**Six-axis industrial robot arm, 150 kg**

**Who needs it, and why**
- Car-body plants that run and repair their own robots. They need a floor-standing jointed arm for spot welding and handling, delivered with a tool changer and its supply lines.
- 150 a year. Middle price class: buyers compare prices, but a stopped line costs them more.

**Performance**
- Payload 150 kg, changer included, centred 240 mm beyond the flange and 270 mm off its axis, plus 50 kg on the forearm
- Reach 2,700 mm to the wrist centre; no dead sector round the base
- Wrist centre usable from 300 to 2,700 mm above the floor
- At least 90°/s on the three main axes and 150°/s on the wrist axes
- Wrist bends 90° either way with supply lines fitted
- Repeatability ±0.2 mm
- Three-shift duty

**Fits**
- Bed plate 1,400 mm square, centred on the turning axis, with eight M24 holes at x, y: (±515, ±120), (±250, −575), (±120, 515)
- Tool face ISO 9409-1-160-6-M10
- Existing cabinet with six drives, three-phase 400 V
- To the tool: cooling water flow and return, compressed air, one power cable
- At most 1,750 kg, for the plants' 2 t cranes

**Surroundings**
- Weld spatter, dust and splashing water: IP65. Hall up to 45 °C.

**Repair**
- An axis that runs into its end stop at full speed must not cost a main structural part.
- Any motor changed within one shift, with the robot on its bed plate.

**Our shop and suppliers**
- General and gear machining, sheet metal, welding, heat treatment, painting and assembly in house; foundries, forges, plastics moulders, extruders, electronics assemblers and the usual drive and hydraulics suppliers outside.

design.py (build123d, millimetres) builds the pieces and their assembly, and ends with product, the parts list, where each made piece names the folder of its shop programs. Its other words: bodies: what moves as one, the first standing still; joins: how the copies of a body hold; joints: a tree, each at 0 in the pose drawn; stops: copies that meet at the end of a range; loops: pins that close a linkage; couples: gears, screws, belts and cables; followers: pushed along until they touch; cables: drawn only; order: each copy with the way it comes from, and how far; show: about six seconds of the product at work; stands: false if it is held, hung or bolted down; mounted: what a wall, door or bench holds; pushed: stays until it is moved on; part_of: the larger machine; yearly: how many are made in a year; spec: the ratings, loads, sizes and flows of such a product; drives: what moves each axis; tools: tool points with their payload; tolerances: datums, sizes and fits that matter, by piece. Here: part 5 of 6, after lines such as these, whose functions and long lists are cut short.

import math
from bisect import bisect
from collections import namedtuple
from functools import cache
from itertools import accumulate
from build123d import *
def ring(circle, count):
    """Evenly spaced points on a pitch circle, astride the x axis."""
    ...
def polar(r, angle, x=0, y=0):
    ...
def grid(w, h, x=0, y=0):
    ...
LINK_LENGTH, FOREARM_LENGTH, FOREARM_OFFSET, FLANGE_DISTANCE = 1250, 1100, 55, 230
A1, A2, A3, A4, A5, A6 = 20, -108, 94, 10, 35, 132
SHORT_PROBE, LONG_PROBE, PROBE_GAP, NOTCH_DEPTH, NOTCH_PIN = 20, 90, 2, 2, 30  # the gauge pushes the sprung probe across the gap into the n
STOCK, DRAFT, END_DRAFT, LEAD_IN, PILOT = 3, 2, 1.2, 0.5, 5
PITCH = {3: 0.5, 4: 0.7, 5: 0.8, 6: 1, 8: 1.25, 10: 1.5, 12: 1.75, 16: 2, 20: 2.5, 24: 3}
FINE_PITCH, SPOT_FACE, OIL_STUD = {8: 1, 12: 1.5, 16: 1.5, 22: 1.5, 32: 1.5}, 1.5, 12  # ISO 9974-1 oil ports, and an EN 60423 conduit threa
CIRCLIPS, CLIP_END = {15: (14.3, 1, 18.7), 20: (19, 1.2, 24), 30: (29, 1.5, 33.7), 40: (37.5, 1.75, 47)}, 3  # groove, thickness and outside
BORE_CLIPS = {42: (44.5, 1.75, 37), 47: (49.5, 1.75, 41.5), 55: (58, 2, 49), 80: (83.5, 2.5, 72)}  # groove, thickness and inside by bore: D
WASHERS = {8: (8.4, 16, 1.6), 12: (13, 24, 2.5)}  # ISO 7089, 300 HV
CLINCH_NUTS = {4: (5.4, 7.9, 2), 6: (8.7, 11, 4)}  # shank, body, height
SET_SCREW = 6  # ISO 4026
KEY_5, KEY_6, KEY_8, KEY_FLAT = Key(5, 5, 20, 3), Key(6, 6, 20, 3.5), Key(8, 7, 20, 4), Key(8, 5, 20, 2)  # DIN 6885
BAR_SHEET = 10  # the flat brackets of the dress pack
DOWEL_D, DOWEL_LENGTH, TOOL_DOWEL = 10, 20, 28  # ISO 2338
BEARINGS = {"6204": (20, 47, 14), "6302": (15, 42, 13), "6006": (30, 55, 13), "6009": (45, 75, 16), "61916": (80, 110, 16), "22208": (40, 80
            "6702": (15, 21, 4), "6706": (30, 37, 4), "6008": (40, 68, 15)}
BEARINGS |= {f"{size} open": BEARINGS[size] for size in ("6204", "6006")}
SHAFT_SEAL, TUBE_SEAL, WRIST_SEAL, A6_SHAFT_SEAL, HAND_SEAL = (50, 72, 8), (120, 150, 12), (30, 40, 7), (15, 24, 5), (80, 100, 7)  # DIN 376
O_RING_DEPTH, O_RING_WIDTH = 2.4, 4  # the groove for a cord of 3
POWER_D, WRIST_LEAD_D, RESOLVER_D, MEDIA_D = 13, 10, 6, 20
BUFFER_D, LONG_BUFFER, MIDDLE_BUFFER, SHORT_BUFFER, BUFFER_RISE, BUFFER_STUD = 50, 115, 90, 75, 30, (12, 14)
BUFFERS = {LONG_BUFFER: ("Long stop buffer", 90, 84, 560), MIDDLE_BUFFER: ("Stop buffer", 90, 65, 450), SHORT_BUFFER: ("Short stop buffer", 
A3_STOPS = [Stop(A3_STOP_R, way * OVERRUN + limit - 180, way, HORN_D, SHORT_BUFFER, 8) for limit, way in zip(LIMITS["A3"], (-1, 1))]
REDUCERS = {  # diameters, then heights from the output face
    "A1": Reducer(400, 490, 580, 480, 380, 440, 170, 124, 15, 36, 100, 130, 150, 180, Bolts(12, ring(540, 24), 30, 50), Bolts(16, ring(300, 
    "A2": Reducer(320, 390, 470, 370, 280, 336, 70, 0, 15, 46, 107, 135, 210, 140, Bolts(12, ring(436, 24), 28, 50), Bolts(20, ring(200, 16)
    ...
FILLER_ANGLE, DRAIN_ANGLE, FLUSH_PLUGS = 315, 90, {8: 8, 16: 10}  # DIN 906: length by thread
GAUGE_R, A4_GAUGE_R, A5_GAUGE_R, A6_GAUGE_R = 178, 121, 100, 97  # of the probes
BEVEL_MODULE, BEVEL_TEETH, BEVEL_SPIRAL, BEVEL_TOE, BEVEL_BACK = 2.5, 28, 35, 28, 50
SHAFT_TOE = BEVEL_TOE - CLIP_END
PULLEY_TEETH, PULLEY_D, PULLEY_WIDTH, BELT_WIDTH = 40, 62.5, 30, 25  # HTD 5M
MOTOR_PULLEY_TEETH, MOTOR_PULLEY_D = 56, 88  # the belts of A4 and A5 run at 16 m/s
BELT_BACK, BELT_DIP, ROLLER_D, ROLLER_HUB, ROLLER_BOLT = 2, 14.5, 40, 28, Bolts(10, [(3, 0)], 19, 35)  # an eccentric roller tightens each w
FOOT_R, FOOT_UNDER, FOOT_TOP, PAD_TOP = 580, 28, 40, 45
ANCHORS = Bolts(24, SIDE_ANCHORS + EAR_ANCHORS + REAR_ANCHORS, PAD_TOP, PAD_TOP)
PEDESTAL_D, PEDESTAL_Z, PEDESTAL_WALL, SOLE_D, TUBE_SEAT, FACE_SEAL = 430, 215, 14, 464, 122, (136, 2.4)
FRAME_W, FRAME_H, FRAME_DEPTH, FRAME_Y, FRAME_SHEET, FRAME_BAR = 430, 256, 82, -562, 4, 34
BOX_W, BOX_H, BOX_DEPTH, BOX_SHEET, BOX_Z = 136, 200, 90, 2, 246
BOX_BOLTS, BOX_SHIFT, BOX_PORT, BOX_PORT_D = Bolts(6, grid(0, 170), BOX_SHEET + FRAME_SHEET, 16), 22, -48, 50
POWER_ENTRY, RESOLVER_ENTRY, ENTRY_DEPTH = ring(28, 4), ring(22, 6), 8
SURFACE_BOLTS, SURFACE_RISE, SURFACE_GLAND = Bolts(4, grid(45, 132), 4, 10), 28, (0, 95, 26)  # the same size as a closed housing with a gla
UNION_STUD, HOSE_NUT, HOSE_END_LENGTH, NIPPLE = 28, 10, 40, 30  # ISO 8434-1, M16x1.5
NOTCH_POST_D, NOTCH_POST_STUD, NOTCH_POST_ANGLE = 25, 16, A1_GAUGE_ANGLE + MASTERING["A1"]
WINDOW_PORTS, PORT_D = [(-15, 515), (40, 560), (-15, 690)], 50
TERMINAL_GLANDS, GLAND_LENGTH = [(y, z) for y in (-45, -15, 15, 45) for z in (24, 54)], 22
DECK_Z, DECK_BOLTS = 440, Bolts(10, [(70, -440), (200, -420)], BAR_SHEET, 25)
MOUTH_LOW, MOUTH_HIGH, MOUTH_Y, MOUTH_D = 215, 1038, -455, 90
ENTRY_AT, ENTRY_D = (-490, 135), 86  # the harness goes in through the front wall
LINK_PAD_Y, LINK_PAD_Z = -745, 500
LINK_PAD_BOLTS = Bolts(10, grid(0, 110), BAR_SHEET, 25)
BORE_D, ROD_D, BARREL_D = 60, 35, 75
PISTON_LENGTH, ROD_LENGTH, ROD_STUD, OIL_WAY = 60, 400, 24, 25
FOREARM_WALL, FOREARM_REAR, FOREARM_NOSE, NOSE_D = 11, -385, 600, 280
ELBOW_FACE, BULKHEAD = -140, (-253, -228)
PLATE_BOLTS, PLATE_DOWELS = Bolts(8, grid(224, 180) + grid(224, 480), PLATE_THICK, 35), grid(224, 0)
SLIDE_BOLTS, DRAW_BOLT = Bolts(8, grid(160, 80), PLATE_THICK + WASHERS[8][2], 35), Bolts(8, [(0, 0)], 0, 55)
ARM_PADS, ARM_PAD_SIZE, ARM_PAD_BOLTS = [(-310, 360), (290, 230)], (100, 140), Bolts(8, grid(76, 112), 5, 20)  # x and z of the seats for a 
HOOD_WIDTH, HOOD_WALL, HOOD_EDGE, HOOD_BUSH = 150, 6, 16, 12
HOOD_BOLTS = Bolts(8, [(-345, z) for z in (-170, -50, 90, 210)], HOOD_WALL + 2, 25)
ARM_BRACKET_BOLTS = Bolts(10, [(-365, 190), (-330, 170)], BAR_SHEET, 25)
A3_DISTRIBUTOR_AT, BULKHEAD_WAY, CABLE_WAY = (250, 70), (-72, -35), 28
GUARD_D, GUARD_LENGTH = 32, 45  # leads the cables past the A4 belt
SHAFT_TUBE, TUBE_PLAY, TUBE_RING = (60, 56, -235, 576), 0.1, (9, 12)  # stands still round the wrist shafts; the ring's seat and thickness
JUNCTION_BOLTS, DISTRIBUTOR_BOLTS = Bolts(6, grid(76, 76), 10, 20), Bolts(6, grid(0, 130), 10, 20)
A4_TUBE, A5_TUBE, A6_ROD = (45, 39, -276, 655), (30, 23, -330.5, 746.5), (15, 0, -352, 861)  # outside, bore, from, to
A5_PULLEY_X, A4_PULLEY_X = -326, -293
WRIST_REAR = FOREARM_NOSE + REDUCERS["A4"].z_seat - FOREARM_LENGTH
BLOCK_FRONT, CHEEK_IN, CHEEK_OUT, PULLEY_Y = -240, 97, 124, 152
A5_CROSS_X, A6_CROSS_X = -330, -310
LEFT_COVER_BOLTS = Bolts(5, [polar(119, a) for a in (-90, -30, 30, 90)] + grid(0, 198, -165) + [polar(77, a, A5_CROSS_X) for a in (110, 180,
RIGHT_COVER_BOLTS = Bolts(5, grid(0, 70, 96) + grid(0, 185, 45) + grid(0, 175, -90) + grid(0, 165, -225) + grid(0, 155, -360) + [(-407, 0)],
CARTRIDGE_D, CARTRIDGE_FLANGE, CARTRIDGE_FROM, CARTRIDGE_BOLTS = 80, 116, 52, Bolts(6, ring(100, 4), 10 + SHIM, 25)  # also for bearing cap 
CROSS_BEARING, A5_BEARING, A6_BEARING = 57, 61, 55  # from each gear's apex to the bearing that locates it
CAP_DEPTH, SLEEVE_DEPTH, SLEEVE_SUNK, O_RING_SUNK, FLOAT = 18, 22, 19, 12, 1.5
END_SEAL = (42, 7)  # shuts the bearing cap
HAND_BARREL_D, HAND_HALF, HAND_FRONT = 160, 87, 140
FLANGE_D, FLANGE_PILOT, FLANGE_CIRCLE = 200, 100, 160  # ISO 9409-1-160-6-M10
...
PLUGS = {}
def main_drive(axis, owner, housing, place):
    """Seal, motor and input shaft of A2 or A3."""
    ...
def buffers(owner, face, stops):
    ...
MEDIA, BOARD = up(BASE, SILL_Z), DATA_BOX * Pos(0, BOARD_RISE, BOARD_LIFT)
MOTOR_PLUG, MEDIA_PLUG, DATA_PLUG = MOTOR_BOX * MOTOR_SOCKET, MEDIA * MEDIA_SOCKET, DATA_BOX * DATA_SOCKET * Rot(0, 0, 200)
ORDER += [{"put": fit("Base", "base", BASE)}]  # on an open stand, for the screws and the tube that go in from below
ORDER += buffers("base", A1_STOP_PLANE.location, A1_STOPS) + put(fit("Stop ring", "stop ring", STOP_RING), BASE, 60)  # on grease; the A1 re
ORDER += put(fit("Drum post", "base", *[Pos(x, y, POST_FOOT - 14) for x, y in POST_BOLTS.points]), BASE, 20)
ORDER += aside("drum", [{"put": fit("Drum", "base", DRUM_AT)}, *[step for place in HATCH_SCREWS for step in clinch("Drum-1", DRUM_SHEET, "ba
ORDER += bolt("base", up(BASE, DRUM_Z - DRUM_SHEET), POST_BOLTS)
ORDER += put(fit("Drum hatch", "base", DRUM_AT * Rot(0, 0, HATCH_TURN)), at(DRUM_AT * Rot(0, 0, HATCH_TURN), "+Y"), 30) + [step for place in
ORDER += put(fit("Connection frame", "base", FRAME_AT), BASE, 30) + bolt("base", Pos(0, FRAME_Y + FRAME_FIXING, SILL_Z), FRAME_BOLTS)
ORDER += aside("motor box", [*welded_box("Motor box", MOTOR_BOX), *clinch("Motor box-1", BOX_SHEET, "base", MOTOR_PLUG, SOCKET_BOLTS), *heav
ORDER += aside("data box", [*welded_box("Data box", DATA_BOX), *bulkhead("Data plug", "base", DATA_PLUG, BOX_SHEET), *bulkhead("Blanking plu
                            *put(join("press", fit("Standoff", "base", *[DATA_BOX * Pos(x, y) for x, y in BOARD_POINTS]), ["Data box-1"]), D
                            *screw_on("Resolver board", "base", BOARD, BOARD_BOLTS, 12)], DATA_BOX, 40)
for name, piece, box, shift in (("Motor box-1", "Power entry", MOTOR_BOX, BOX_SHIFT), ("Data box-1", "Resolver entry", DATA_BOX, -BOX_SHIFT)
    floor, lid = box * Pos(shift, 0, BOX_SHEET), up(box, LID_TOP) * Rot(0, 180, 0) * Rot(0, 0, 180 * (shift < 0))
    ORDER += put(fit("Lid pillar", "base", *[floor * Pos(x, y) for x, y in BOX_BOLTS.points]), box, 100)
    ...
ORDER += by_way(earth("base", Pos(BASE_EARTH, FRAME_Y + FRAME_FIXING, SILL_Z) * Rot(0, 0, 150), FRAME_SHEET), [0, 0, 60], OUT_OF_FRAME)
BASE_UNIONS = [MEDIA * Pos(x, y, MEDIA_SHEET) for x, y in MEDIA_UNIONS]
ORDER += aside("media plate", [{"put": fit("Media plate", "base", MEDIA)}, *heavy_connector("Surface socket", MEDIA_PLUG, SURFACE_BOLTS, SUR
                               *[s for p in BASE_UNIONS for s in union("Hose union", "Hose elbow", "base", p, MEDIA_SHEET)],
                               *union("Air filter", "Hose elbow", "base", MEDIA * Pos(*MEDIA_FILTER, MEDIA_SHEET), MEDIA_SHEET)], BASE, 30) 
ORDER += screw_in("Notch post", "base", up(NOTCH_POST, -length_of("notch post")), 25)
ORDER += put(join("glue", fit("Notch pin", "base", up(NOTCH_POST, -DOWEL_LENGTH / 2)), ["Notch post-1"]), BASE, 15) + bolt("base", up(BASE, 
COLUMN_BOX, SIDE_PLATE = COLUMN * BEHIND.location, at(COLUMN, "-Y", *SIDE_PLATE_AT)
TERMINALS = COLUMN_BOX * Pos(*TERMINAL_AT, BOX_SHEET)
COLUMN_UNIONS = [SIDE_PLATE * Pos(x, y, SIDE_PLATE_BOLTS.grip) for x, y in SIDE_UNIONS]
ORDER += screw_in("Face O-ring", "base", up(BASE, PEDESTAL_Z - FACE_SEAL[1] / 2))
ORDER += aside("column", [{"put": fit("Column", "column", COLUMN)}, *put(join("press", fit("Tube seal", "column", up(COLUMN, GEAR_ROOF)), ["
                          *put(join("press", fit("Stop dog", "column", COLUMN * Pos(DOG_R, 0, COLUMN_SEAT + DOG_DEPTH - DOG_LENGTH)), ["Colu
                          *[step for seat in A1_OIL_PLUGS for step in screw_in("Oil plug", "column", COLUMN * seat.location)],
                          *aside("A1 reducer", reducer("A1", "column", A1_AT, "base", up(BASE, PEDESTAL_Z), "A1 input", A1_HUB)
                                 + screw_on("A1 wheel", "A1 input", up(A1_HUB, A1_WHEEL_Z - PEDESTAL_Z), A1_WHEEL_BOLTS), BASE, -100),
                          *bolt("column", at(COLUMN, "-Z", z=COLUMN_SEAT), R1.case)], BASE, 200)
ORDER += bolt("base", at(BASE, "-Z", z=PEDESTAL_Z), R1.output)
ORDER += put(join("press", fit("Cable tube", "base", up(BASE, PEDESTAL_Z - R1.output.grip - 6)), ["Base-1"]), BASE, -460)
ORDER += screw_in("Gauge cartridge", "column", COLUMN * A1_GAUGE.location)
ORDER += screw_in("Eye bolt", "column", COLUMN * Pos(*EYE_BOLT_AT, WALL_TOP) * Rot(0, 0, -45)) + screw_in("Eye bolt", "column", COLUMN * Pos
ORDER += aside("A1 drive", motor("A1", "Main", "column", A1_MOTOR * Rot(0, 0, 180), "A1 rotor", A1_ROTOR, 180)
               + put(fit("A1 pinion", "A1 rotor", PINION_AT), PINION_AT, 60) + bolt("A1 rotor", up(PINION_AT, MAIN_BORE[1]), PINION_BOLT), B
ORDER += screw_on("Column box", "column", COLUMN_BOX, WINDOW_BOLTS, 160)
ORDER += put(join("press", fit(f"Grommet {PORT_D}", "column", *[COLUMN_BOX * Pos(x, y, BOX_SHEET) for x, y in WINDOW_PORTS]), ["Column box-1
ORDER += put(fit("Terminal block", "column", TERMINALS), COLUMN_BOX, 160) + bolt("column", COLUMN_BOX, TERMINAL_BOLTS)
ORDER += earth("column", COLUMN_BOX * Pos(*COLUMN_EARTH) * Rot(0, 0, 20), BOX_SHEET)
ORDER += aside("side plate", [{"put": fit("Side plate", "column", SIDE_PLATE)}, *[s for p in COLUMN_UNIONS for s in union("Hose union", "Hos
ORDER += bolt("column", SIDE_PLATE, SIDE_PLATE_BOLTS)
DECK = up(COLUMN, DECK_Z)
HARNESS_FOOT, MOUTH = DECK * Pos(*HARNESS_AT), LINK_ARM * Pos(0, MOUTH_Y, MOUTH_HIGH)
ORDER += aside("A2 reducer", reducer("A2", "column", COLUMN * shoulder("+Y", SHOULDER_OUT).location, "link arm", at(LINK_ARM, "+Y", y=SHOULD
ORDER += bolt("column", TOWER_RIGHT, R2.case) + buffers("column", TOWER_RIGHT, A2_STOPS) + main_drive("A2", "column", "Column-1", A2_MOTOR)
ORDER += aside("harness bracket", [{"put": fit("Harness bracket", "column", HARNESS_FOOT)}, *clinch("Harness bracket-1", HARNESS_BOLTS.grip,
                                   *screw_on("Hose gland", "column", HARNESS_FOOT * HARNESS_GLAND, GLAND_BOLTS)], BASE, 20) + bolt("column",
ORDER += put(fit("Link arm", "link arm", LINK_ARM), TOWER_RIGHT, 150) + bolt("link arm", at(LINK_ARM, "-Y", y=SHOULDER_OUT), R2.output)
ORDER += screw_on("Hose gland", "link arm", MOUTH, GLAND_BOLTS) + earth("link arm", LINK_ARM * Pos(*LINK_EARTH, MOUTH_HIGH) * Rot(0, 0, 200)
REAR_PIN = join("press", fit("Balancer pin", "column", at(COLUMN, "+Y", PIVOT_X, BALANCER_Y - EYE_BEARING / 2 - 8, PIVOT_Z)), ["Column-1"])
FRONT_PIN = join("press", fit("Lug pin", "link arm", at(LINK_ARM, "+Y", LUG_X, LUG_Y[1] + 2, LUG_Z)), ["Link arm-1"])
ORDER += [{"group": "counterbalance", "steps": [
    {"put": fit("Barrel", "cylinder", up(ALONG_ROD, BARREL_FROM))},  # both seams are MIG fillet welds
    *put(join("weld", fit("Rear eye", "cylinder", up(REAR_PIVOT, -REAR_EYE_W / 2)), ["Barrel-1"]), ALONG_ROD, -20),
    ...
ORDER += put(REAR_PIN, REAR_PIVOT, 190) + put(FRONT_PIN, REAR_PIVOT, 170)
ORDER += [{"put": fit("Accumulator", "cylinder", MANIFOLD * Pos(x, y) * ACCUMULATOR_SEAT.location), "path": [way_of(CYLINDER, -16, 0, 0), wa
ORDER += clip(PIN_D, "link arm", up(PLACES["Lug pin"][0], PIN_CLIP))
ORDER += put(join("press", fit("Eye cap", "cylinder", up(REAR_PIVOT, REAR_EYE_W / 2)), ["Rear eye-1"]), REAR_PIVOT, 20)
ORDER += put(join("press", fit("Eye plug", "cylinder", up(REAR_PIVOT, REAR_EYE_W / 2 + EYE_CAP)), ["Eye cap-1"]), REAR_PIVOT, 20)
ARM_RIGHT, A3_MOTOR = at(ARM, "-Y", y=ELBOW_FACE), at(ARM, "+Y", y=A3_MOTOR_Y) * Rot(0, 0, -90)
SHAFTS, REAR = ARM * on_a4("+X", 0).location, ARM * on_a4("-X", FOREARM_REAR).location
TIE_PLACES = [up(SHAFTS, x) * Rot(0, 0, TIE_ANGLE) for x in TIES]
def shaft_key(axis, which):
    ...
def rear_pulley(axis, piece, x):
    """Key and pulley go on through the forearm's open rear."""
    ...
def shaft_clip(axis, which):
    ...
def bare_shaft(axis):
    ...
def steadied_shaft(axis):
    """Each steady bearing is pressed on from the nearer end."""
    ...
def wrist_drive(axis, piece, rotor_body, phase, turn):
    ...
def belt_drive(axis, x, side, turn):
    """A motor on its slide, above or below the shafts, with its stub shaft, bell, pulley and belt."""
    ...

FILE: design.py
ORDER += aside("forearm", [
    {"put": fit("Forearm", "forearm", ARM)}, *buffers("forearm", ARM_RIGHT, A3_STOPS),
    *put(join("glue", fit("Shaft tube", "forearm", up(SHAFTS, SHAFT_TUBE[2])), ["Forearm-1"]), SHAFTS, 860),  # with retaining compound in the bulkhead
    *press_in("Tube ring", "forearm", up(SHAFTS, SHAFT_TUBE[3] - TUBE_RING[0]), ["Forearm-1"], 50),
    {"put": join("tie", fit("Cable tie", "forearm", *TIE_PLACES), ["Shaft tube-1"]), "in_place": "tied"},  # through the A3 reducer's bore
    *aside("A3 reducer", reducer("A3", "forearm", at(ARM, "+Y", y=ELBOW_OUT), "link arm", at(LINK_ARM, "+Y", 0, ELBOW_OUT, LINK_LENGTH), "A3 rotor", up(A3_MOTOR, ELBOW_OUT - A3_MOTOR_Y)), ARM_RIGHT, 80),
    *bolt("forearm", ARM_RIGHT, R3.case),
    *screw_in("Cable guard", "forearm", up(ARM * GUARD_SEAT.location, GUARD_LENGTH - length_of("cable guard")), 160),
    *aside("A4 shaft", [*bare_shaft("A4"), *put(bearing("6009", up(SHAFTS, BULKHEAD[0]), "A4 shaft", ["A4 shaft-1"], "forearm", ["Forearm-1"]), REAR, 50),
                        *shaft_key("A4", 1)], REAR, 1050),
    *rear_pulley("A4", "Hollow pulley", A4_PULLEY_X),
    *[step for top in PAD_TOPS for step in screw_on("Pad cover", "forearm", ARM * top.location, ARM_PAD_BOLTS)],
    *screw_on("Hose junction", "forearm", ARM * JUNCTION.location, JUNCTION_BOLTS),
    *[step for plane in DISTRIBUTORS for step in screw_on("Lead distributor", "forearm", ARM * plane.location, DISTRIBUTOR_BOLTS)]], ARM_RIGHT, -120)
ORDER += bolt("link arm", at(LINK_ARM, "-Y", 0, ELBOW_OUT, LINK_LENGTH), R3.output) + main_drive("A3", "forearm", "Forearm-1", A3_MOTOR)
ORDER += [step for gauge, rise in zip(LINK_GAUGES, (-10, 100)) for step in by_way(screw_in("Long gauge cartridge", "link arm", LINK_ARM * gauge.location),
                                                           way_of(LINK_ARM, 0, -LONG_PROBE - 5, 0), way_of(LINK_ARM, 0, 0, rise), way_of(LINK_ARM, 0, -400, 0))]

# ---------------------------------------------------------------- wrist
NOSE, LEFT, RIGHT = up(SHAFTS, FOREARM_NOSE), at(WRIST, "+Y"), at(WRIST, "-Y")
HALF_TOOTH = Rot(0, 0, 180 / BEVEL_TEETH)
A5_CROSS, A6_CROSS, A6_PIVOT = at(WRIST, "+Y", A5_CROSS_X), at(WRIST, "-Y", A6_CROSS_X), at(HAND, "-Y")
A5_AT, A6_AT = up(LEFT, HAND_HALF - PILOT), at(HAND, "-X", HAND_FRONT + R6.z_seat)


def shimmed(place, depth):
    """The shim and the O-ring on a gear housing's spigot."""
    return put(fit("Flange shim", "wrist", up(place, depth)), place, -depth - 5) + [{"put": fit("Spigot O-ring", "wrist", up(place, depth - O_RING_SUNK + O_RING_WIDTH / 2)), "in_place": "opened"}]


def cartridge(owner, place, shaft_place, pulley="Pulley"):
    """A cross shaft with its mitre gear: an open bearing in the oil locates it, and a sealed one floats behind the lip seal."""
    housing, shaft = fit("Cartridge", "wrist", up(place, CARTRIDGE_FROM)), fit("Cross shaft", owner, up(shaft_place, SHAFT_TOE))
    key = lambda y: key_in("Key 6x6x20", KEY_6, owner, shaft, up(shaft_place, y), CROSS_D)
    unit = [{"put": housing}, *shimmed(up(place, CARTRIDGE_FROM), CHEEK_OUT - CARTRIDGE_FROM), *press_in("Wrist seal", "wrist", up(place, CROSS_SEAL), housing, 30),
            *put(bearing("6204 open", up(place, CROSS_BEARING), owner, shaft, "wrist"), place, -25), *bore_clip("6204", "wrist", up(place, CROSS_BEARING) * OVER), *put(shaft, place, 120),
            *put(bearing("6204", up(place, CARTRIDGE_TO - CROSS_WIDTH), owner, shaft, "wrist"), place, 70),
            *put(fit("Cross spacer", owner, up(place, BEVEL_BACK)), place, -35), *key(BEVEL_KEY),
            *press_in("Mitre gear", owner, shaft_place, shaft, -30), *clip(CROSS_D, owner, up(shaft_place, BEVEL_TOE) * OVER)]
    return (into_mesh(owner, unit, place, 105, 1) + bolt("wrist", up(place, CHEEK_OUT), CARTRIDGE_BOLTS) + screw_in("Spacer", owner, up(place, CARTRIDGE_TO), 55) + key(PULLEY_KEY)
            + press_in(pulley, owner, up(shaft_place, PULLEY_Y), shaft, 40) + clip(CROSS_D, owner, up(shaft_place, PULLEY_TO)))


ORDER += aside("A4 reducer", reducer("A4", "forearm", up(NOSE, R4.z_seat) * OVER, "wrist", at(WRIST, "-X", WRIST_REAR), "A4 shaft", at(WRIST, "-X", WRIST_REAR)), NOSE, 290)
ORDER += bolt("forearm", NOSE, R4.case)
# The wrist is built on the bench with both its shafts, and goes on and comes off with them.
CAP_AT, SLEEVE_AT, A5_SHAFT, A6_SHAFT = at(WRIST, "+X", CAP_X), at(WRIST, "-X", SLEEVE_X), ["A5 shaft-1"], ["A6 shaft-1"]
ORDER += aside("wrist body", [
    {"put": fit("Wrist body", "wrist", WRIST)},
    *aside("A5 shaft", [*steadied_shaft("A5"),
                        *aside("bearing sleeve", [{"put": fit("Bearing sleeve", "wrist", SLEEVE_AT)}, *shimmed(SLEEVE_AT, SLEEVE_DEPTH),
                                                  *press_in("Wrist seal", "wrist", up(SLEEVE_AT, SLEEVE_LENGTH - WRIST_SEAL[2]), ["Bearing sleeve-1"], 15)], NOSE, 80),
                        *shaft_clip("A5", 0), *put(bearing("6006 open", up(SLEEVE_AT, SLEEVE_SEAT), "A5 shaft", A5_SHAFT, "wrist"), NOSE, 80), *bore_clip("6006", "wrist", up(SLEEVE_AT, SLEEVE_SEAT) * OVER),
                        *screw_in("Gear spacer", "A5 shaft", up(SHAFTS, A5_APEX - A5_BEARING), 70), *shaft_key("A5", 1),
                        *press_in("Hollow mitre gear", "A5 shaft", at(WRIST, "-X", A5_CROSS_X), A5_SHAFT, -35), *shaft_clip("A5", 1)], NOSE, -100),
    *bolt("wrist", up(SLEEVE_AT, SLEEVE_DEPTH), CARTRIDGE_BOLTS),
    # The A6 shaft brings its seal along, and a fork pushes that home through the cartridges' bores.
    *aside("A6 shaft", [*steadied_shaft("A6"), *press_in("A6 shaft seal", "A5 shaft", up(SHAFTS, A5_TUBE[3]) * OVER, A5_SHAFT, -130), *shaft_clip("A6", 0), *shaft_key("A6", 0),
                        *press_in("A6 mitre gear", "A6 shaft", at(WRIST, "+X", A6_CROSS_X), A6_SHAFT, 50), *screw_in("A6 spacer", "A6 shaft", at(WRIST, "+X", A6_CROSS_X + BEVEL_BACK)),
                        *aside("bearing cap", [{"put": fit("Bearing cap", "wrist", CAP_AT)}, *shimmed(CAP_AT, CAP_DEPTH),
                                               *put(bearing("6302", up(CAP_AT, CAP_SEAT), "A6 shaft", A6_SHAFT, "wrist"), NOSE, 35), *bore_clip("6302", "wrist", up(CAP_AT, CAP_CLIP))], NOSE, 25),
                        *shaft_clip("A6", 1), *press_in("End seal", "wrist", up(CAP_AT, CAP_LENGTH - END_SEAL[1]), ["Bearing cap-1"], 15)], NOSE, 1600),
    *bolt("wrist", up(CAP_AT, CAP_DEPTH), CARTRIDGE_BOLTS),
    *screw_in("Oil plug", "wrist", WRIST * WRIST_PLUG.location), *screw_in("Gauge cartridge", "wrist", WRIST * A4_GAUGE.location),
    *put(join("glue", fit("Notch pin", "wrist", at(WRIST, "+Y", -A5_GAUGE_R, -CHEEK_OUT)), ["Wrist body-1"]), RIGHT, 35)], NOSE, 1100)
ORDER += bolt_on_washers("wrist", at(WRIST, "+X", WRIST_REAR), R4.output)
ORDER += put(bearing("6006", up(SHAFTS, A4_PULLEY_X), "A5 shaft", A5_SHAFT, "A4 shaft"), REAR, 120) + rear_pulley("A5", "Shaft pulley", A5_PULLEY_X) + shaft_clip("A5", 2)
# With both motors slid in, the belts are guided onto the plain pulleys through the plate's middle bore, where their tension is measured too.
ORDER += aside("motor plate", [{"put": fit("Motor plate", "forearm", REAR)},
                               *[step for pin, (x, y) in zip(("Dowel", "Diamond pin"), PLATE_DOWELS) for step in press_in(pin, "forearm", REAR * Pos(x, y, -DOWEL_LENGTH / 2), ["Motor plate-1"], -15)],
                               *belt_drive("A5", A5_PULLEY_X, 1, 200), *belt_drive("A4", A4_PULLEY_X, -1, 310)], REAR, 140)
ORDER += bolt("forearm", REAR, PLATE_BOLTS) + [step for seat in DRAW_SEATS for step in bolt("forearm", ARM * seat.location, DRAW_BOLT)]
ORDER += wrist_drive("A6", "A6 coupling", "A6 shaft", -A4, 220)
HOOD_AT = at(ARM, "+Y", y=A3_MOTOR_Y)
HOOD_FIXING = HOOD_BOLTS._replace(points=[(x, -z) for x, z in HOOD_BOLTS.points])
ORDER += put(fit("Rear hood", "forearm", at(ARM, "-Y", y=A3_MOTOR_Y + HOOD_WIDTH / 2)), HOOD_AT, 30)
ORDER += put(fit("Hood bush", "forearm", *[HOOD_AT * Pos(x, y) for x, y in HOOD_FIXING.points]), HOOD_AT, HOOD_WIDTH + 5) + bolt("forearm", HOOD_AT, HOOD_FIXING)
ORDER += cartridge("A5 cross shaft", A5_CROSS, A5_CROSS * HALF_TOOTH) + cartridge("A6 cross shaft", A6_CROSS, A6_CROSS * HALF_TOOTH)
# The 61916 is pressed in on the bench by its outer ring. Its inner ring floats on the cartridge, on anti-fretting paste.
ORDER += aside("tilting housing", [{"put": fit("Tilting housing", "hand", HAND)},
                                   *press_in("Hand seal", "hand", up(RIGHT, HAND_HALF - BEARINGS["61916"][2] - HAND_SEAL[2] - 1), ["Tilting housing-1"], 30),
                                   *put(bearing("61916", up(RIGHT, HAND_HALF - BEARINGS["61916"][2]), "wrist", [], "hand", ["Tilting housing-1"]), RIGHT, 20),
                                   *screw_in("Oil plug", "hand", HAND * HAND_PLUG.location), *screw_in("Gauge cartridge", "hand", HAND * A5_GAUGE.location)], NOSE, 260)
ORDER += aside("A5 reducer", reducer("A5", "wrist", A5_AT, "hand", at(HAND, "+Y", y=HAND_HALF - PILOT), "A5 input", A5_AT), LEFT, 60)
ORDER += bolt("wrist", up(LEFT, CHEEK_OUT), R5.case) + bolt("hand", at(HAND, "+Y", y=HAND_HALF - PILOT), R5.output)
ORDER += key_in("Key 6x6x20", KEY_6, "A5 input", ["A5 reducer input-1"], up(LEFT, PULLEY_KEY), CROSS_D)
ORDER += put(join("press", fit("Plain pulley", "A5 input", up(LEFT, PULLEY_Y)), ["A5 reducer input-1"]), LEFT, 40) + clip(CROSS_D, "A5 input", up(LEFT, PULLEY_TO))
ORDER += put(fit("Pivot spacer", "wrist", up(RIGHT, HAND_HALF)), WRIST, 160) + cartridge("A6 pivot shaft", RIGHT, A6_PIVOT * HALF_TOOTH, "Plain pulley")
ORDER += into_mesh("A6 reducer", reducer("A6", "hand", A6_AT, "flange", at(TOOL, "-X", HAND_FRONT + R6.z_seat), "A6 input", A6_AT)
                   + screw_in("Shim", "A6 input", at(HAND, "+X", BEVEL_BACK), -40) + key_in("Key 6x6x20", KEY_6, "A6 input", ["A6 reducer input-1"], at(HAND, "+X", BEVEL_KEY), CROSS_D)
                   + press_in("Reducer mitre gear", "A6 input", at(HAND, "+X"), ["A6 reducer input-1"], -30)
                   + screw_in("Shim", "A6 input", at(HAND, "-X", BEVEL_TOE)) + clip(CROSS_D, "A6 input", up(A6_AT, A6_INPUT_END)), A6_AT, -125, -1)
ORDER += bolt("hand", at(HAND, "+X", HAND_FRONT), R6.case) + screw_in("Long gauge cartridge", "hand", HAND * A6_GAUGE.location, LONG_PROBE + 5)
for axis, place, x in (("A5", A5_CROSS, A5_CROSS_X), ("A6", A6_CROSS, A6_CROSS_X)):
    foot = place * Pos(*roller_centre(-x), CHEEK_OUT)
    ORDER += [{"put": fit(f"{axis} belt", "wrist", up(place, PULLEY_Y + (PULLEY_WIDTH - BELT_WIDTH) / 2)), "in_place": "wound"}]  # endless: laid on slack
    ORDER += put(fit("Roller eccentric", "wrist", foot) + fit("Tension roller", f"{axis} roller", up(foot, ROLLER_FROM)), foot, 60) + bolt("wrist", foot, ROLLER_BOLT)
# The covers, the motor plate and its slides go on with flange sealant; the thread locker seals the A5 output screws, whose holes reach the oil.
ORDER += screw_on("Left cover", "wrist", up(LEFT, CHEEK_OUT), LEFT_COVER_BOLTS, 60) + screw_on("Right cover", "wrist", up(RIGHT, CHEEK_OUT), RIGHT_COVER_BOLTS, 60)
FLANGE = at(TOOL, "+X", FLANGE_DISTANCE)
ORDER += put(fit("Tool flange", "flange", up(FLANGE, -FLANGE_THICK)), FLANGE, 20) + bolt("flange", up(FLANGE, PILOT - FLANGE_THICK), R6.output)

# ---------------------------------------------------------------- tool changer and dress pack
CHANGER = up(FLANGE, BRACKET_SHEET)
MODULES = [at(CHANGER * Rot(0, 0, angle), "+X", CHANGER_FLAT, 0, z) for angle, z in zip(MODULE_ANGLES, (150, 110, 115, 110))]
ORDER += put(join("press", fit("Tool dowel", "flange", FLANGE * Pos(FLANGE_CIRCLE / 2, 0, TOOL_DOWEL - DOWEL_LENGTH / 2) * OVER), ["Tool flange-1"]), FLANGE, 15) + put(fit("Hose holder", "flange", FLANGE), FLANGE, 20)
ORDER += put(fit("Tool changer", "flange", CHANGER) + [fit(piece, "flange", place)[0] for piece, place in zip(("Signal module", "Power module", "Water module", "Water module"), MODULES)], FLANGE, 20)
ORDER += bolt("flange", FLANGE, TOOL_BOLTS)
LINK_FACE = at(LINK_ARM, "-Y", y=LINK_PAD_Y)
CLAMPS = []
for piece, owner, face, fixing, bolts, spots in (("Column bracket", "column", DECK, DECK, DECK_BOLTS, COLUMN_CLAMPS),
                                                 ("Link bracket", "link arm", LINK_FACE, LINK_FACE * Pos(0, LINK_PAD_Z), LINK_PAD_BOLTS, LINK_CLAMPS),
                                                 ("Forearm bracket", "forearm", ARM_RIGHT, ARM_RIGHT, ARM_BRACKET_BOLTS, ARM_CLAMPS)):
    ORDER += put(fit(piece, owner, face), face, 10) + bolt(owner, fixing, bolts)
    CLAMPS += [(owner, face * Pos(x, y, BAR_SHEET) * Rot(0, 0, heading)) for x, y, heading in spots]
CLAMPS += [("flange", FLANGE * HOLDER_CLAMP)]
for owner, place in CLAMPS:
    ORDER += screw_on("Hose guide" if owner in ("link arm", "forearm") else "Hose clamp", owner, place, CLAMP_BOLTS, 10)
for x, y in ANCHORS.points:  # on site, with a ring spanner
    ORDER += by_way(screw_in("Anchor bolt", "base", Pos(x, y, PAD_TOP)), [0, 0, 55], [3 * x, 3 * max(y, 0), 0])

# ================================================================ cables
def run(owner, *points, place=None):
    """Points (x, y, z, and the cable's direction there) on one body."""
    place = place or FRAMES[owner]
    return [[owner, point(place, *p[:3]), way_of(place, *Vector(p[3:]).normalized())] for p in points]


def cable(d, finish, *runs):
    return {"d": d, "finish": finish, "through": [p for points in runs for p in points]}


def beside(points, u, v):
    """A line of a bundle: the same way, moved aside without twist."""
    first = Plane((0, 0, 0), z_dir=points[0][2])
    across, before, line = first.x_dir, first.z_dir, []
    for owner, p, way in points:
        now = Vector(way)
        across, before = across - (before + now) * (across.dot(now) / (1 + before.dot(now))), now
        line.append([owner, point(Pos(Vector(p) + across * u + now.cross(across) * v)), way])
    return line


def wound(points, r, pitch):
    """A helix round a hose."""
    path = Edge.make_spline([Vector(p) for _, p, _ in points], [Vector(way) for *_, way in points])
    count, lead = round(4 * path.length / pitch), pitch / (2 * math.pi)
    middle = [[points[0][0], list(path @ (k / count)), list(path % (k / count))] for k in range(count + 1)]
    sides = [beside(middle, *polar(r, 90 * k)) for k in range(4)]
    return [[owner, sides[k % 4][k][1], way_of(BASE, *(Vector(sides[(k + 1) % 4][k][1]) - Vector(p) + Vector(way) * lead).normalized())] for k, (owner, p, way) in enumerate(middle)]


def clamped(k):
    owner, place = CLAMPS[k]
    return run(owner, *[(side * CLAMP_LENGTH / 2, 0, CLAMP_RISE, 1, 0, 0) for side in (-1, 1)], place=place)

def plugged(axis, which, *before):
    """Into a motor's power plug (0) or resolver plug (1)."""
    return run("column" if axis in ("A1", "A2") else "forearm", *before, (64, 0, 28, -1, 0, 0), place=PLUGS[axis][which])


def ported(k, way):
    return run("column", (*WINDOW_PORTS[k], -11, 0, 0, way), place=COLUMN_BOX)


def glanded(k, way):
    """Out of a gland of the terminal block, or into it."""
    return run("column", (0, 0, GLAND_LENGTH, 0, 0, way), place=TERMINALS * GLANDS[k].location)


def entered(piece):
    return run("base", (0, 0, -ENTRY_DEPTH, 0, 0, 1), (0, 0, 3, 0, 0, 1), place=PLACES[piece][0])


def bundle(way, holes, circle):
    """Lines that leave a cable entry by its holes, and close up."""
    return [beside(way, *hole)[:2] + beside(way, *p)[2:] for hole, p in zip(holes, ring(circle, len(holes)))]


BLACK, RED, GREY = "black rubber", "#8a3a24 rubber", "#8d917c plastic"
WEAR_RING, HOSE_BAND, HOSE_BANDS, HOSE_END = (108, 44), (HOSE_D + 4, 9), (-72, -87, -102), -110
RESOLVER_SOCKETS, DATA_HEADER, HEADER_TOP = [(13 * k - 32.5, -40) for k in range(6)], (0, 42), 8  # J1 to J6 and J7 on the board
# ways inside base, column and arms
POWER_WAY = (entered("Power entry") + run("base", (-115, -465, 195, 0.5, 0.85, -0.2), (-45, -205, 85, 0.1, 1, -0.15), (-18, 28, 200, 0, 0, 1))
             + run("column", (-7, 32, 455, 0, 0, 1), (-100, 35, 535, -1, 0, 0)) + ported(0, 1))
RESOLVER_WAY = entered("Resolver entry") + run("base", (120, -465, 195, -0.5, 0.85, -0.2), (48, -205, 85, -0.1, 1, -0.15), (24, 28, 200, 0, 0, 1)) + run("column", (32, 18, 470, 0, 0, 1))
MEDIA_WAY = run("base", (0, -440, 190, 0, 1, -0.5), (0, -205, 112, 0, 1, -0.25), (0, -26, 190, 0, 0, 1)) + run("column", (-9, -24, 450, 0, 0, 1), (-15, -120, 535, 0, -1, 0), (-75, -235, 465, -0.8, -0.5, -0.3))
SPARE_TURNS = (run("column", (-475, 15, 660, -0.4, -1, 0), *[(-503 + 3 * k, *polar(82, 90 * k, 28, 595), 0, *polar(1, 90 * k + 90)) for k in range(2, 10)], (-445, -45, 615, 0.4, -0.1, -1))
               + ported(1, -1) + run("column", (-312, -125, 572, 0, -1, 0), (-315, -290, 505, 0.2, -1, -0.5), (-160, -400, 462, 1, 0, 0)))
HARNESS = (run("column", (0, 0, 0, 0, 0, 1), (0, 0, 40, 0, 0, 1), place=HARNESS_FOOT * HARNESS_GLAND) + run("column", (540, -505, 520, 1.13, -0.45, 0.46))
           + run("link arm", (175, *ENTRY_AT, -1, 0.05, 0.15), (0, -490, 260, -0.1, 0, 1), (0, -540, 620, 0, 0, 1), (0, MOUTH_Y, MOUTH_HIGH - 10, 0, 0, 1), (0, MOUTH_Y, MOUTH_HIGH + 35, 0, 0, 1))
           + run("forearm", (205, -430, 70, 0.7, 0.5, 0.5)) + run("forearm", (0, 0, 60, 0, 0, -1), (0, 0, 40, 0, 0, -1), place=ARM * JUNCTION.location))
HARNESS_WAY = run("column", (10, -375, 490, 1, 0.35, 0.3)) + HARNESS + run("forearm", (0, 0, -25, 0, 0, -1), place=ARM * JUNCTION.location)
TO_A3 = run("forearm", (280, 10, 105, -0.4, 1, -0.1)) + run("forearm", (0, 0, -25, 0, 0, 1), (0, 0, 0, 0, 0, 1), place=ARM * DISTRIBUTORS[1].location)
TO_WRIST = ([p for place in TIE_PLACES for p in run("forearm", (BUNDLE_R, 0, 0, 0, 0, -1), place=place)]
            + run("forearm", (-158, -55, 30, -0.55, -0.15, -0.8), (BULKHEAD[1], *BULKHEAD_WAY, -1, 0, 0), (BULKHEAD[0] - GUARD_LENGTH, *BULKHEAD_WAY, -1, 0, 0), (-340, -74, -62, -0.3, -0.3, -0.9))
            + run("forearm", (0, 0, -38, 0, 0, 1), (0, 0, 0, 0, 0, 1), place=ARM * DISTRIBUTORS[0].location))
# the dress pack
SPRUNG_RUN = run("forearm", (-535, -710, -552, -0.6, 0.55, 0.6), (-598, -510, -314, 0.1, 0.58, 0.8), (-482, -320, 34, 0.5, 0.35, 0.8))
TOP_RUN = run("forearm", (410, -222, 362, 1, -0.03, -0.2), (620, -236, 325, 1, -0.08, -0.16), (925, -262, 275, 1, -0.1, -0.16), (1214, -300, 226, 1, -0.14, -0.2))
CUFF = run("column", (HOSE_END, 0, CLAMP_RISE, 1, 0, 0), place=CLAMPS[0][1])
DRESS = CUFF + clamped(0) + clamped(1) + run("column", (560, -715, 800, 0.15, -0.2, 1)) + clamped(2) + clamped(3) + SPRUNG_RUN + clamped(4) + clamped(5) + TOP_RUN + clamped(6)
DRESS_WAY = DRESS + run("flange", (385, 0, 240, -1, 0, 0), (300, 0, 150, -0.1, 0, -1), place=FLANGE)
TOOL_PORTS = [MODULES[3] * inlet.location for inlet in WATER_INLETS] + [CHANGER * AIR_INLET.location, MODULES[1] * POWER_INLET.location]
TOOL_BENDS = [(200, -190, 60, -0.75, -0.65, 0), (185, -170, 95, -0.75, -0.65, 0.1), (205, 0, 53, -1, 0, 0), (235, 115, 62, -0.8, 0.6, 0)]
TOOL_ENDS = [run("flange", bend, place=FLANGE) + run("flange", (0, 0, NIPPLE, 0, 0, -1), place=inlet) for bend, inlet in zip(TOOL_BENDS, TOOL_PORTS)]
POWER_LINES, RESOLVER_LINES = bundle(POWER_WAY, POWER_ENTRY, 19), bundle(RESOLVER_WAY, RESOLVER_ENTRY, 13)
FROM_SOCKET = [run("base", (0.7 * v - 256, FRAME_Y + 1, 214 + u, 0, 1, -0.4)) for u, v in [*POWER_ENTRY, (0, 0)]]
MEDIA_LINES = [beside(MEDIA_WAY, *p) for p in ring(29, 4)]
DRESS_LINES = [beside(DRESS_WAY, *p) + end for p, end in zip(ring(29, 4), TOOL_ENDS)]
FROM_BOARD = [run("base", (x, y, HEADER_TOP, 0, 0, 1), ((x - BOX_SHIFT) / 2, y - 18, 29, -BOX_SHIFT - x, -37, 0), place=BOARD) + line for (x, y), line in zip(RESOLVER_SOCKETS, RESOLVER_LINES)]
MEDIA_SOURCES = [*[run("base", (0, 0, 50, 0, 0, 1), (-42, 92, 130, -0.2, 1, 0), place=p) for p in BASE_UNIONS], run("base", (0, 0, NIPPLE, 0, 0, 1), place=PLACES["Air filter"][0] * FILTER_OUTLET.location)]


def on_lug(k, way):
    return run(("base", "column", "link arm")[k], (16, 0, 7, 0.3 * way, 0, way), place=PLACES["Earth lug"][k])


EARTH_LINES = [FROM_SOCKET[-1] + POWER_WAY[:2] + on_lug(0, -1), on_lug(0, 1) + run("base", (-85, -460, 180, 0.3, 1, -0.1)) + POWER_WAY[3:] + on_lug(1, -1),
               on_lug(1, 1) + beside(SPARE_TURNS[-4:], 12, 0) + beside(HARNESS_WAY[:-4], 0, 18) + run("link arm", (38, -425, MOUTH_HIGH + 66, 1, 0.6, 0)) + on_lug(2, -1)]
# Earth: from the heavy plug to a lug each on base, column and link arm; the forearm has it from its motors' earth cores, the tool from its own cable.
# Rails, all from the cabinet: 3 x 400 V from six drives, 20 A rated and 50 A peak for A1 to A3 (4 mm2), 8 and 20 A for A4 to A6 (1.5 mm2);
# 24 V, 6 A from its two brake outputs; 24 V, 0.5 A for the resolver board. The stop buttons on cabinet and pendant cut drives and brake outputs on two channels.
# Windings and brakes: heavy plug, four power cables through A1, terminal block; from there one each to A1 and A2, and two through the harness hose to the distributors of A3 and of A4 to A6.
# Resolvers and winding sensors: six resolver cables, the same way back to J1 to J6 of the board; its J7 goes to the data plug.
CABLES = [
    *[cable(POWER_D, BLACK, start, line, glanded(k, -1)) for k, (start, line) in enumerate(zip(FROM_SOCKET, POWER_LINES))],
    cable(POWER_D, BLACK, glanded(4, 1), beside(ported(2, -1), -8, 0), plugged("A1", 0)),
    cable(POWER_D, BLACK, glanded(6, 1), beside(ported(2, -1), 8, 0), run("column", (-290, 84, 805, 0.4, 1, 0.2), (40, 165, 750, 1, 0.1, 0)), plugged("A2", 0)),
    *[cable(POWER_D, BLACK, glanded(k, 1), beside(SPARE_TURNS, 0, u), beside(HARNESS_WAY, u, 0), beside(end, *last)) for k, u, end, last in ((5, 7, TO_A3, (6, 0)), (7, -7, TO_WRIST, (1, -5.9)))],
    cable(RESOLVER_D, BLACK, FROM_BOARD[0], run("column", (-120, 20, 680, -1, 0, 0.9)), plugged("A1", 1, (120, 0, -10, 0, 0.3, 1))),
    cable(RESOLVER_D, BLACK, FROM_BOARD[1], run("column", (-60, 45, 790, -0.4, 0, 1), (-85, 84, 852, 0, 1, 0), (20, 220, 770, 0.7, 0.7, -0.2)), plugged("A2", 1, (92, 0, 62, 0, 0, -1))),
    *[cable(RESOLVER_D, BLACK, start, run("column", (45, -90, 560, 0, -1, 0), (15, -230, 462, -0.6, -1, -0.2), (-40, -340, 462, -0.1, -1, 0)), beside(HARNESS_WAY, *spot), beside(end, *last))
      for start, spot, end, last in zip(FROM_BOARD[2:], grid(6.5, 20), (TO_A3, TO_WRIST, TO_WRIST, TO_WRIST), ((-5, 0), (-7.7, 3.8), (-0.8, 4.9), (6.1, 6.1)))],
    cable(POWER_D, BLACK, run("forearm", (0, -30, 40, 0, 0, 1), place=ARM * DISTRIBUTORS[1].location), run("forearm", (110, 235, 125, -1, 0, 0)), plugged("A3", 0)),
    cable(RESOLVER_D, BLACK, run("forearm", (0, 10, 40, 0, 0, 1), place=ARM * DISTRIBUTORS[1].location), run("forearm", (45, 383, 125, -1, 0.1, 0)), plugged("A3", 1)),
    *[cable(d, BLACK, run("forearm", (-30, z - 16 * which, 28, -1, 0, 0), place=ARM * DISTRIBUTORS[0].location), plugged(axis, which, (105, 0, 62 + 12 * which, -0.5, lean, -1)))
      for axis, z, lean in (("A4", -24, 0), ("A6", 10, -0.4), ("A5", 44, -0.3)) for which, d in enumerate((WRIST_LEAD_D, RESOLVER_D))],
    cable(RESOLVER_D, GREY, run("base", (*DATA_HEADER, HEADER_TOP, 0, 0, 1), place=BOARD), run("base", (0, 0, -14, 0, 0, 1), place=DATA_PLUG)),
    *[cable(RESOLVER_D, BLACK, line) for line in EARTH_LINES],
    # motor cable and data cable, on the floor toward the cabinet
    cable(30, BLACK, run("base", (0, 96, 70, 0, 1, 0), place=MOTOR_PLUG), run("base", (-257, -865, 16, 0.3, -1, 0), (-60, -1070, 15, 1, -0.6, 0), (547, -1210, 15, 1, 0, 0), (884, -1132, 15, 1, 0.5, 0))),
    cable(11, GREY, run("base", (100, 0, 36, 1, 0, 0), place=DATA_PLUG),
          run("base", (430, -740, 7, 0.4, -1, 0), (614, -1080, 6, 0, -1, 0), (365, -1120, 6, -1, 0.2, 0), (170, -940, 6, 0.2, 1, 0), (390, -790, 18, 1, -0.5, 0), (825, -1059, 6, 1, -0.2, 0))),
    # water, air and the tool's cable
    *[cable(MEDIA_D, finish, source, line, run("column", (-250, -255, 462 + 8 * k, -1, 0.1, 0.1), (-370, -220, 505 + 35 * k, -1, 0, 0.4)), run("column", (0, 0, HOSE_END_LENGTH, 0, 0, -1), place=end))
      for k, (finish, source, line, end) in enumerate(zip((RED, RED, BLACK), MEDIA_SOURCES, MEDIA_LINES, PLACES["Hose end"]))],
    *[cable(MEDIA_D, BLACK, run("column", (0, 0, 50, 0, 0, 1), place=start), run("column", (-400 + 12 * k, -530 - 8 * k, 450 + 24 * k, 0.8, -0.5, -0.3), (-170, -520, 500 + 22 * k, 1, 0.1, 0.3)), line)
      for k, (start, line) in enumerate(zip(COLUMN_UNIONS, DRESS_LINES))],
    cable(MEDIA_D, BLACK, run("base", (*SURFACE_GLAND, 0, 1, 0), place=MEDIA_PLUG), run("base", (-205, -700, 105, 0, 1, 0.7), (-115, -562, 228, 0.8, 1, 0.2)), MEDIA_LINES[3],
          run("column", (-165, -350, 475, -0.2, -1, 0), (-130, -480, 500, 0.8, -0.6, 0.1)), DRESS_LINES[3]),
    cable(8, BLACK, run("flange", (0, 37, 106, 0, 0, 1), place=MODULES[0]), run("flange", (235, 185, 190, -0.6, 0.8, 0), place=FLANGE), run("flange", (0, 35, 141, 0, 0, -1), place=MODULES[1])),
    cable(HARNESS_D, BLACK, HARNESS), cable(HOSE_D, BLACK, DRESS), cable(4, "blackened steel", wound(SPRUNG_RUN + clamped(4)[:1], HOSE_D / 2 + 6, 30)),
    *[cable(WEAR_RING[0], "#1c1d1c plastic", run(owner, *[(0, 0, side * WEAR_RING[1] / 2, 0, 0, 1) for side in (-1, 1)], place=Plane(p, z_dir=way).location)) for owner, p, way in SPRUNG_RUN[:1] + TOP_RUN],
    *[cable(HOSE_BAND[0], "stainless steel", run("column", *[(x + side * HOSE_BAND[1] / 2, 0, CLAMP_RISE, 1, 0, 0) for side in (-1, 1)], place=CLAMPS[0][1])) for x in HOSE_BANDS],
]


# ================================================================ product
def female(*patterns):
    return [{"male": False, "d": h.tap, "pitch": h.pitch, "from": point(h.plane.location, x, y, 0), "to": point(h.plane.location, x, y, -h.tap_depth)} for h in patterns if h.tap for x, y in h.points]


def male(d, start, end, pitches=PITCH):
    return [{"male": True, "d": d, "pitch": pitches[d], "from": [0, 0, start], "to": [0, 0, end]}]


def oil_stud(d, length=OIL_STUD):
    return male(d, 0, -length, FINE_PITCH)


def fine_nut(length, d=16):
    return [{**male(d, 0, length, FINE_PITCH)[0], "male": False}]


def made(material, finish, *names, **more):
    return {name: {"folder": name.lower().replace(" ", "_"), "material": material, "finish": finish, **more} for name in names}


def bought(name, finish, material, grams, **more):
    return {"bought": name, "finish": finish, "material": material, "grams": grams, **more}


YELLOW, DARK = "#c9cc14 paint", "#1c1d1c paint"
MOTOR_UNITS = {  # name; grams of housing, stator, rotor, brake, resolver, a bearing and a plug
    "Main": ("AC servomotor 400 V 5.5 kW 24 N m, 190 flange, with 24 V brake and resolver", (6000, 11000, 6500, 2800, 300, 200, 100)),
    "Wrist": ("AC servomotor 400 V 2.5 kW 11 N m, 130 flange, with 24 V brake and resolver", (2400, 4500, 2600, 1100, 250, 120, 100)),
}
MOTOR_PARTS = (("housing", DARK, "aluminium"), ("stator", "copper", "steel"), ("rotor", "steel", "steel"), ("brake", "blackened steel", "steel"),
               ("resolver", "steel", "steel"), ("bearing", "steel", "steel"), ("plug", "zinc steel", "zinc"))
# The A1 spur gears run in an oil bath in the column. The spiral mitre gears run at up to 12.6 m/s in the oil that fills a third of their two rooms.
# These turn every way up and have no vent: their lip seals are of the pressure type, and bear the 0.3 bar of a warm wrist.
# Each reducer holds its own oil, with a filler and a drain, and the seals before the A2 and A3 motors keep a leak off their brakes
REDUCER_UNITS = {  # ratio, rated N m, finish; grams of case, carrier, input and a main bearing
    "A1": (37, 4900, DARK, (36000, 58000, 6000, 5000)), "A2": (211, 7000, YELLOW, (30000, 42000, 1300, 3500)), "A3": (221, 4400, YELLOW, (20000, 28000, 1300, 2500)),
    "A4": (121, 1400, DARK, (7000, 8000, 1200, 700)), "A5": (121, 1200, "steel", (3500, 4500, 500, 350)), "A6": (81, 700, DARK, (3000, 4000, 1200, 250)),
}
BEARING_UNITS = {  # name, and grams of each ring
    "6204": ("ball bearing 6204-2RS C3", 55), "6204 open": ("ball bearing 6204 C3", 53), "6302": ("ball bearing 6302 C3", 41), "6006 open": ("ball bearing 6006 C3", 58),
    "6006": ("ball bearing 6006-2RS C3 with anti-creep outer ring", 58), "6008": ("ball bearing 6008-2RS C3", 96), "6009": ("ball bearing 6009-2RS C3", 122),
    "61916": ("ball bearing 61916-2RS", 190), "22208": ("wide-clearance (C4) spherical roller bearing 22208-2RS", 285),
}
PIECES = {
    **made("ductile iron", YELLOW, "Base", threads=female(*base_cuts()["jig"][-2:])),
    **made("ductile iron", YELLOW, "Column", "Link arm"),
    **made("aluminium A356", YELLOW, "Forearm", "Tilting housing", "Left cover", "Right cover"),
    **made("aluminium A356", DARK, "Wrist body"),
    **made("HDPE", "#1c1d1c plastic", "Rear hood"),
    **made("aluminium 6061-T6", YELLOW, "Motor plate", "Pad cover"),
    **made("aluminium 6061-T6", "aluminium", "Motor slide"),
    **made("aluminium 6063-T6", "aluminium", "Shaft tube"),
    **made("ABS", "#1c1d1c plastic", "Drum hatch"),
    **made("steel DC01", "steel", "Flange shim"),
    **made("acetal (POM)", "#1c1d1c plastic", "Thrust ring", "Tube ring"), **made("acetal (POM)", "#1c1d1c plastic", "Cable guard", threads=male(GUARD_D, 0, 12, FINE_PITCH)),
    **made("steel DC01", DARK, "Drum", "Motor box", "Data box", "Box end", "Box lid", "Column box"),
    **made("mild steel S235", YELLOW, "Connection frame"),
    **made("mild steel S235", "zinc steel", "Side plate"),
    **made("structural steel S355", "zinc steel", "Forearm bracket"),
    **made("free-cutting steel 11SMnPb30", "zinc steel", "Drum post", threads=male(10, 0, 10)),
    **made("free-cutting steel 11SMnPb30", "blackened steel", "Notch post", threads=male(NOTCH_POST_STUD, 0, 14)),
    **made("wear steel 450 HB", "steel", "Stop ring"),
    **made("mild steel S235", DARK, "Media plate", "Harness bracket"),
    **made("structural steel S355", DARK, "Hose holder", "Column bracket", "Link bracket"),
    **made("structural steel S355", "steel", "Cable tube"),
    **made("structural steel S355", DARK, "Barrel", "Rear eye", "Manifold"),
    **made("structural steel S355", DARK, "Rod eye", threads=female(*rod_eye_holes())),
    **made("cast iron", "cast iron", "Piston", threads=female(*piston_holes())),
    **made("cast iron", DARK, "Cylinder head"),
    **made("steel C45", "chrome", "Piston rod", threads=male(ROD_STUD, 0, ROD_STUD) + male(ROD_STUD, length_of("piston rod"), length_of("piston rod") - ROD_STUD)),
    **made("steel C45", "steel", "Cartridge", "Bearing cap", "Bearing sleeve", "A4 bell", "A5 bell"),
    **made("case-hardening steel 16MnCr5", "steel", "A1 wheel", "A1 pinion"),
    **made("alloy steel 42CrMo4", "steel", "Input shaft", "A4 stub shaft", "A5 stub shaft", "A6 coupling", "A6 shaft", "Cross shaft", "Tool flange", "Balancer pin", "Stop dog"),
    **made("hardened shaft steel", "steel", "A4 shaft", "A5 shaft"),
    **made("FR4", "green plastic", "Resolver board"),
    **made("alloy steel 42CrMo4", "steel", "Lug pin"),
    **{f"{size} motor {part}": bought(name, finish, material, g) for size, (name, grams) in MOTOR_UNITS.items() for (part, finish, material), g in zip(MOTOR_PARTS, grams)},
    **{f"{axis} {part}": bought(f"sealed cycloidal reducer {torque} N m, ratio {ratio}", finish if "case" in part else "steel", "steel", g)
       for axis, (ratio, torque, finish, grams) in REDUCER_UNITS.items() for part, g in zip(("reducer case", "reducer carrier", "reducer input", "main bearing"), grams)},
    **{f"{axis} O-ring": {"bought": f"ORING {o_ring_groove(r)[0] - 4.8:g}x3", "material": "rubber NBR"} for axis, r in REDUCERS.items()},
    **{name: {"bought": "ISO4762 " + name.split()[1], "finish": YELLOW if name.split()[1] in ("M16x65", "M20x80", "M10x45", "M5x20") else "blackened steel"} for name in PLACES if name.startswith("Screw")},
    **{f"Bearing {size} {race}": bought(name, "steel", "bearing steel 100Cr6", grams) for size, (name, grams) in BEARING_UNITS.items() for race in ("inner", "outer")},
    **{f"Bearing {size}{part}": bought(f"thin-section ball bearing {size}-2RS with a bonded NBR jacket", finish, material, grams)
       for size, rings in (("6702", 3), ("6706", 8)) for part, finish, material, grams in (("", "steel", "bearing steel 100Cr6", rings), (" jacket", "black rubber", "rubber NBR", 0.5))},
    **{f"Washer M{d}": {"bought": f"ISO7089 M{d}"} for d in WASHERS},

    **{f"Key {k.w}x{k.h}x{k.length}": bought(f"parallel key DIN 6885 A {k.w}x{k.h}x{k.length}", "steel", "steel C45", round(k.w * k.h * k.length / 140)) for k in (KEY_5, KEY_6, KEY_8, KEY_FLAT)},
    **{f"{axis} belt": bought(f"toothed belt HTD {length}-5M-{BELT_WIDTH}", BLACK, "rubber CR", round(length / 11)) for axis, length in (("A5", 870), ("A6", 830), ("Motor", 640))},
    **{name: bought(f"toothed pulley HTD {teeth}-5M-{BELT_WIDTH}, {kind}, bore {bore} with keyway", "aluminium", "aluminium", grams) for name, teeth, kind, bore, grams in
       (("Pulley", PULLEY_TEETH, "flanged", 20, 220), ("Plain pulley", PULLEY_TEETH, "plain", 20, 205), ("Motor pulley", MOTOR_PULLEY_TEETH, "flanged", 30, 425),
        ("Shaft pulley", MOTOR_PULLEY_TEETH, "plain", 30, 415))},
    "Hollow pulley": bought(f"steel toothed pulley HTD {MOTOR_PULLEY_TEETH}-5M-{BELT_WIDTH}, plain, counterbored 55, bore 45 with keyway", "blackened steel", "steel C45", 1040),
    **{name: bought("eccentric belt tension roller 40x30 on ball bearings", "steel", "steel", grams) for name, grams in (("Roller eccentric", 230), ("Tension roller", 125))},
    **{name: bought(f"spiral mitre gear module {BEVEL_MODULE}, {BEVEL_TEETH} teeth, {hand} hand, case-hardened and lapped in pairs, bore {bore}", "steel", "case-hardening steel 16MnCr5", grams)
       for name, hand, bore, grams in (("Mitre gear", "right", 20, 380), ("Reducer mitre gear", "left", 20, 380), ("A6 mitre gear", "left", 15, 400), ("Hollow mitre gear", "left", 30, 310))},
    "Dowel": {"bought": f"ISO2338 {DOWEL_D}x{DOWEL_LENGTH}"},
    **{name: bought(f"diamond locating pin {DOWEL_D}x{length}, hardened", "steel", "bearing steel 100Cr6", grams) for name, length, grams in (("Diamond pin", DOWEL_LENGTH, 10), ("Tool dowel", TOOL_DOWEL, 13))},
    "Standoff": {"bought": "STANDOFF M3x10"},
    "Thin nut": {"bought": "ISO4035 M16"},
    "Cylinder O-ring": {"bought": f"ORING {BORE_D - 4.8:g}x3", "material": "rubber NBR"},
    "Face O-ring": {"bought": f"ORING {FACE_SEAL[0] - 6}x3", "material": "rubber NBR"},
    "Set screw": {"bought": f"ISO4026 M{SET_SCREW}x{SET_SCREW}"},
    **{f"Clinch nut M{d}": {"bought": f"CLINCH M{d}"} for d in CLINCH_NUTS},
    **{f"Circlip {d}": bought(f"circlip {'SW' if d == 30 else 'DIN 471'} {d}x{thick}", "blackened steel", "spring steel", round(d * d / 270), flexible=d > 20) for d, (_, thick, _) in CIRCLIPS.items()},
    **{f"Bore circlip {d}": bought(f"circlip DIN 472 {d}x{thick}", "blackened steel", "spring steel", round(d * d / 350), flexible=True) for d, (_, thick, _) in BORE_CLIPS.items()},
    "Shim": bought("pack of shim washers DIN 988 20x28, 2 thick", "steel", "steel", 5),
    "Cross spacer": bought("spacer sleeve 20x28x7", "steel", "steel", 16),
    "A6 spacer": bought("spacer sleeve 15x21x5", "steel", "steel", 7),
    "Gear spacer": bought("ground spacer sleeve 30x37x11", "steel", "steel", 31),
    "Spacer": bought("spacer sleeve 20x28x16", "steel", "steel", 38),
    "Pivot spacer": bought("spacer sleeve 80x86x12, faced to measure", "blackened steel", "steel", 58),
    "Hood bush": bought("flanged compression limiter M8x6", "zinc steel", "steel", 9),
    "Lid pillar": bought(f"hexagon spacer M6x{BOX_DEPTH}, tapped at both ends", "zinc steel", "steel", 55, threads=female(*pillar_holes())),
    "Lid gasket": bought("self-adhesive EPDM foam strip 7x3", BLACK, "foam", 3),
    "Earth lug": bought("ring cable lug M6, 10 mm2", "copper", "copper", 4),
    "Anchor bolt": bought("foundation bolt M24 with washer", "blackened steel", "steel", 380, hosted=True, threads=male(24, -25, -ANCHORS.length)),
    "Eye bolt": bought("lifting eye bolt M24, 1.8 t", YELLOW, "steel", 870, threads=male(24, 0, -36)),
    "Oil plug": bought("magnetic oil plug DIN 908 M16x1.5 with sealing ring", "zinc steel", "steel", 30, threads=oil_stud(16)),
    **{f"Flush plug M{d}": bought(f"magnetic oil plug DIN 906 M{d}x{FINE_PITCH[d]}", "zinc steel", "steel", round(d * d * length / 200), threads=oil_stud(d, length)) for d, length in FLUSH_PLUGS.items()},
    **{name: bought(f"mastering gauge cartridge M8 with cap, sprung probe {probe} long", "zinc steel", "steel", grams, threads=male(8, 0, -9))
       for name, probe, grams in (("Gauge cartridge", SHORT_PROBE, 50), ("Long gauge cartridge", LONG_PROBE, 65))},
    "Notch pin": bought(f"mastering notch pin {DOWEL_D}x{NOTCH_PIN}, hardened", "steel", "bearing steel 100Cr6", 18),
    "Shaft seal": bought("shaft seal DIN 3760 50x72x8 with PTFE-faced lip, for dry running", BLACK, "rubber FKM", 25),
    "Tube seal": bought("shaft seal DIN 3760 120x150x12", BLACK, "rubber NBR", 110),
    **{name: bought("pressure-type shaft seal {}x{}x{}".format(*sizes), BLACK, "rubber FKM", grams)
       for name, sizes, grams in (("Wrist seal", WRIST_SEAL, 8), ("A6 shaft seal", A6_SHAFT_SEAL, 3), ("Hand seal", HAND_SEAL, 40))},
    "End seal": bought("rubber-covered sealing cap {}x{}".format(*END_SEAL), BLACK, "rubber NBR", 14),
    "Spigot O-ring": {"bought": f"ORING {CARTRIDGE_D - 2 * O_RING_DEPTH:g}x3", "material": "rubber NBR"},
    "Cable tie": bought("cable tie 7.6x300, heat-stabilised", "#1c1d1c plastic", "PA6", 5, flexible=True),
    f"Grommet {PORT_D}": bought(f"open cable grommet for a {PORT_D} hole", BLACK, "rubber NBR", 6),
    **{name: bought(f"sealing cable entry grommet for a {BOX_PORT_D} hole, IP65, for cables of {sizes}", BLACK, "rubber EPDM", 22)
       for name, sizes in (("Power entry", f"4 x {POWER_D} and {RESOLVER_D}"), ("Resolver entry", f"6 x {RESOLVER_D}"))},
    "Piston seal": bought("hydraulic piston seal, polyurethane U-cup 60x50x7.3, 400 bar", "#2a5caa plastic", "TPU", 6),
    "Rod seal": bought("hydraulic rod seal, polyurethane U-cup 35x43x6.3, 400 bar", "#2a5caa plastic", "TPU", 3),
    "Guide band": bought("piston guide strip 9.5x1.5, bronze-filled PTFE, cut from the roll", "#6b4a2b plastic", "PTFE", 8, flexible=True),
    "Rod boot": bought(f"ribbed wiper boot for a {ROD_D} rod", BLACK, "rubber NBR", 50),
    "Eye cap": bought("end cap for an 80 bore", "#1c1d1c plastic", "PA6", 90),
    "Eye plug": bought("press-in plug for a 32 bore", "brass", "brass", 60),
    **{name: bought(f"crush buffer {BUFFER_D}x{length} with M12 stud and rubber cap, {kn} kN over {stroke}, {kn * stroke / 1000:.1f} kJ", BLACK, "steel", grams, threads=male(BUFFER_STUD[0], 0, -BUFFER_STUD[1]))
       for length, (name, kn, stroke, grams) in BUFFERS.items()},
    "Accumulator": bought("diaphragm accumulator 2 l, 330 bar, M22x1.5", DARK, "steel", 9000, threads=oil_stud(ACCUMULATOR_THREAD)),
    "Rupture disc": bought("rupture disc plug M16x1.5, 330 bar, with splash cap", "zinc steel", "steel", 70, threads=oil_stud(16)),
    "Filling valve": bought("oil filling coupling M16x1.5, 400 bar", "zinc steel", "steel", 80, threads=oil_stud(16)),
    "Pressure gauge": bought("pressure gauge 63, 0 to 400 bar, M12x1.5", "stainless steel", "stainless steel 304", 250, threads=oil_stud(12)),
    "Hose union": bought("bulkhead hose union M16x1.5", "brass", "brass", 135, threads=oil_stud(16, UNION_STUD)),
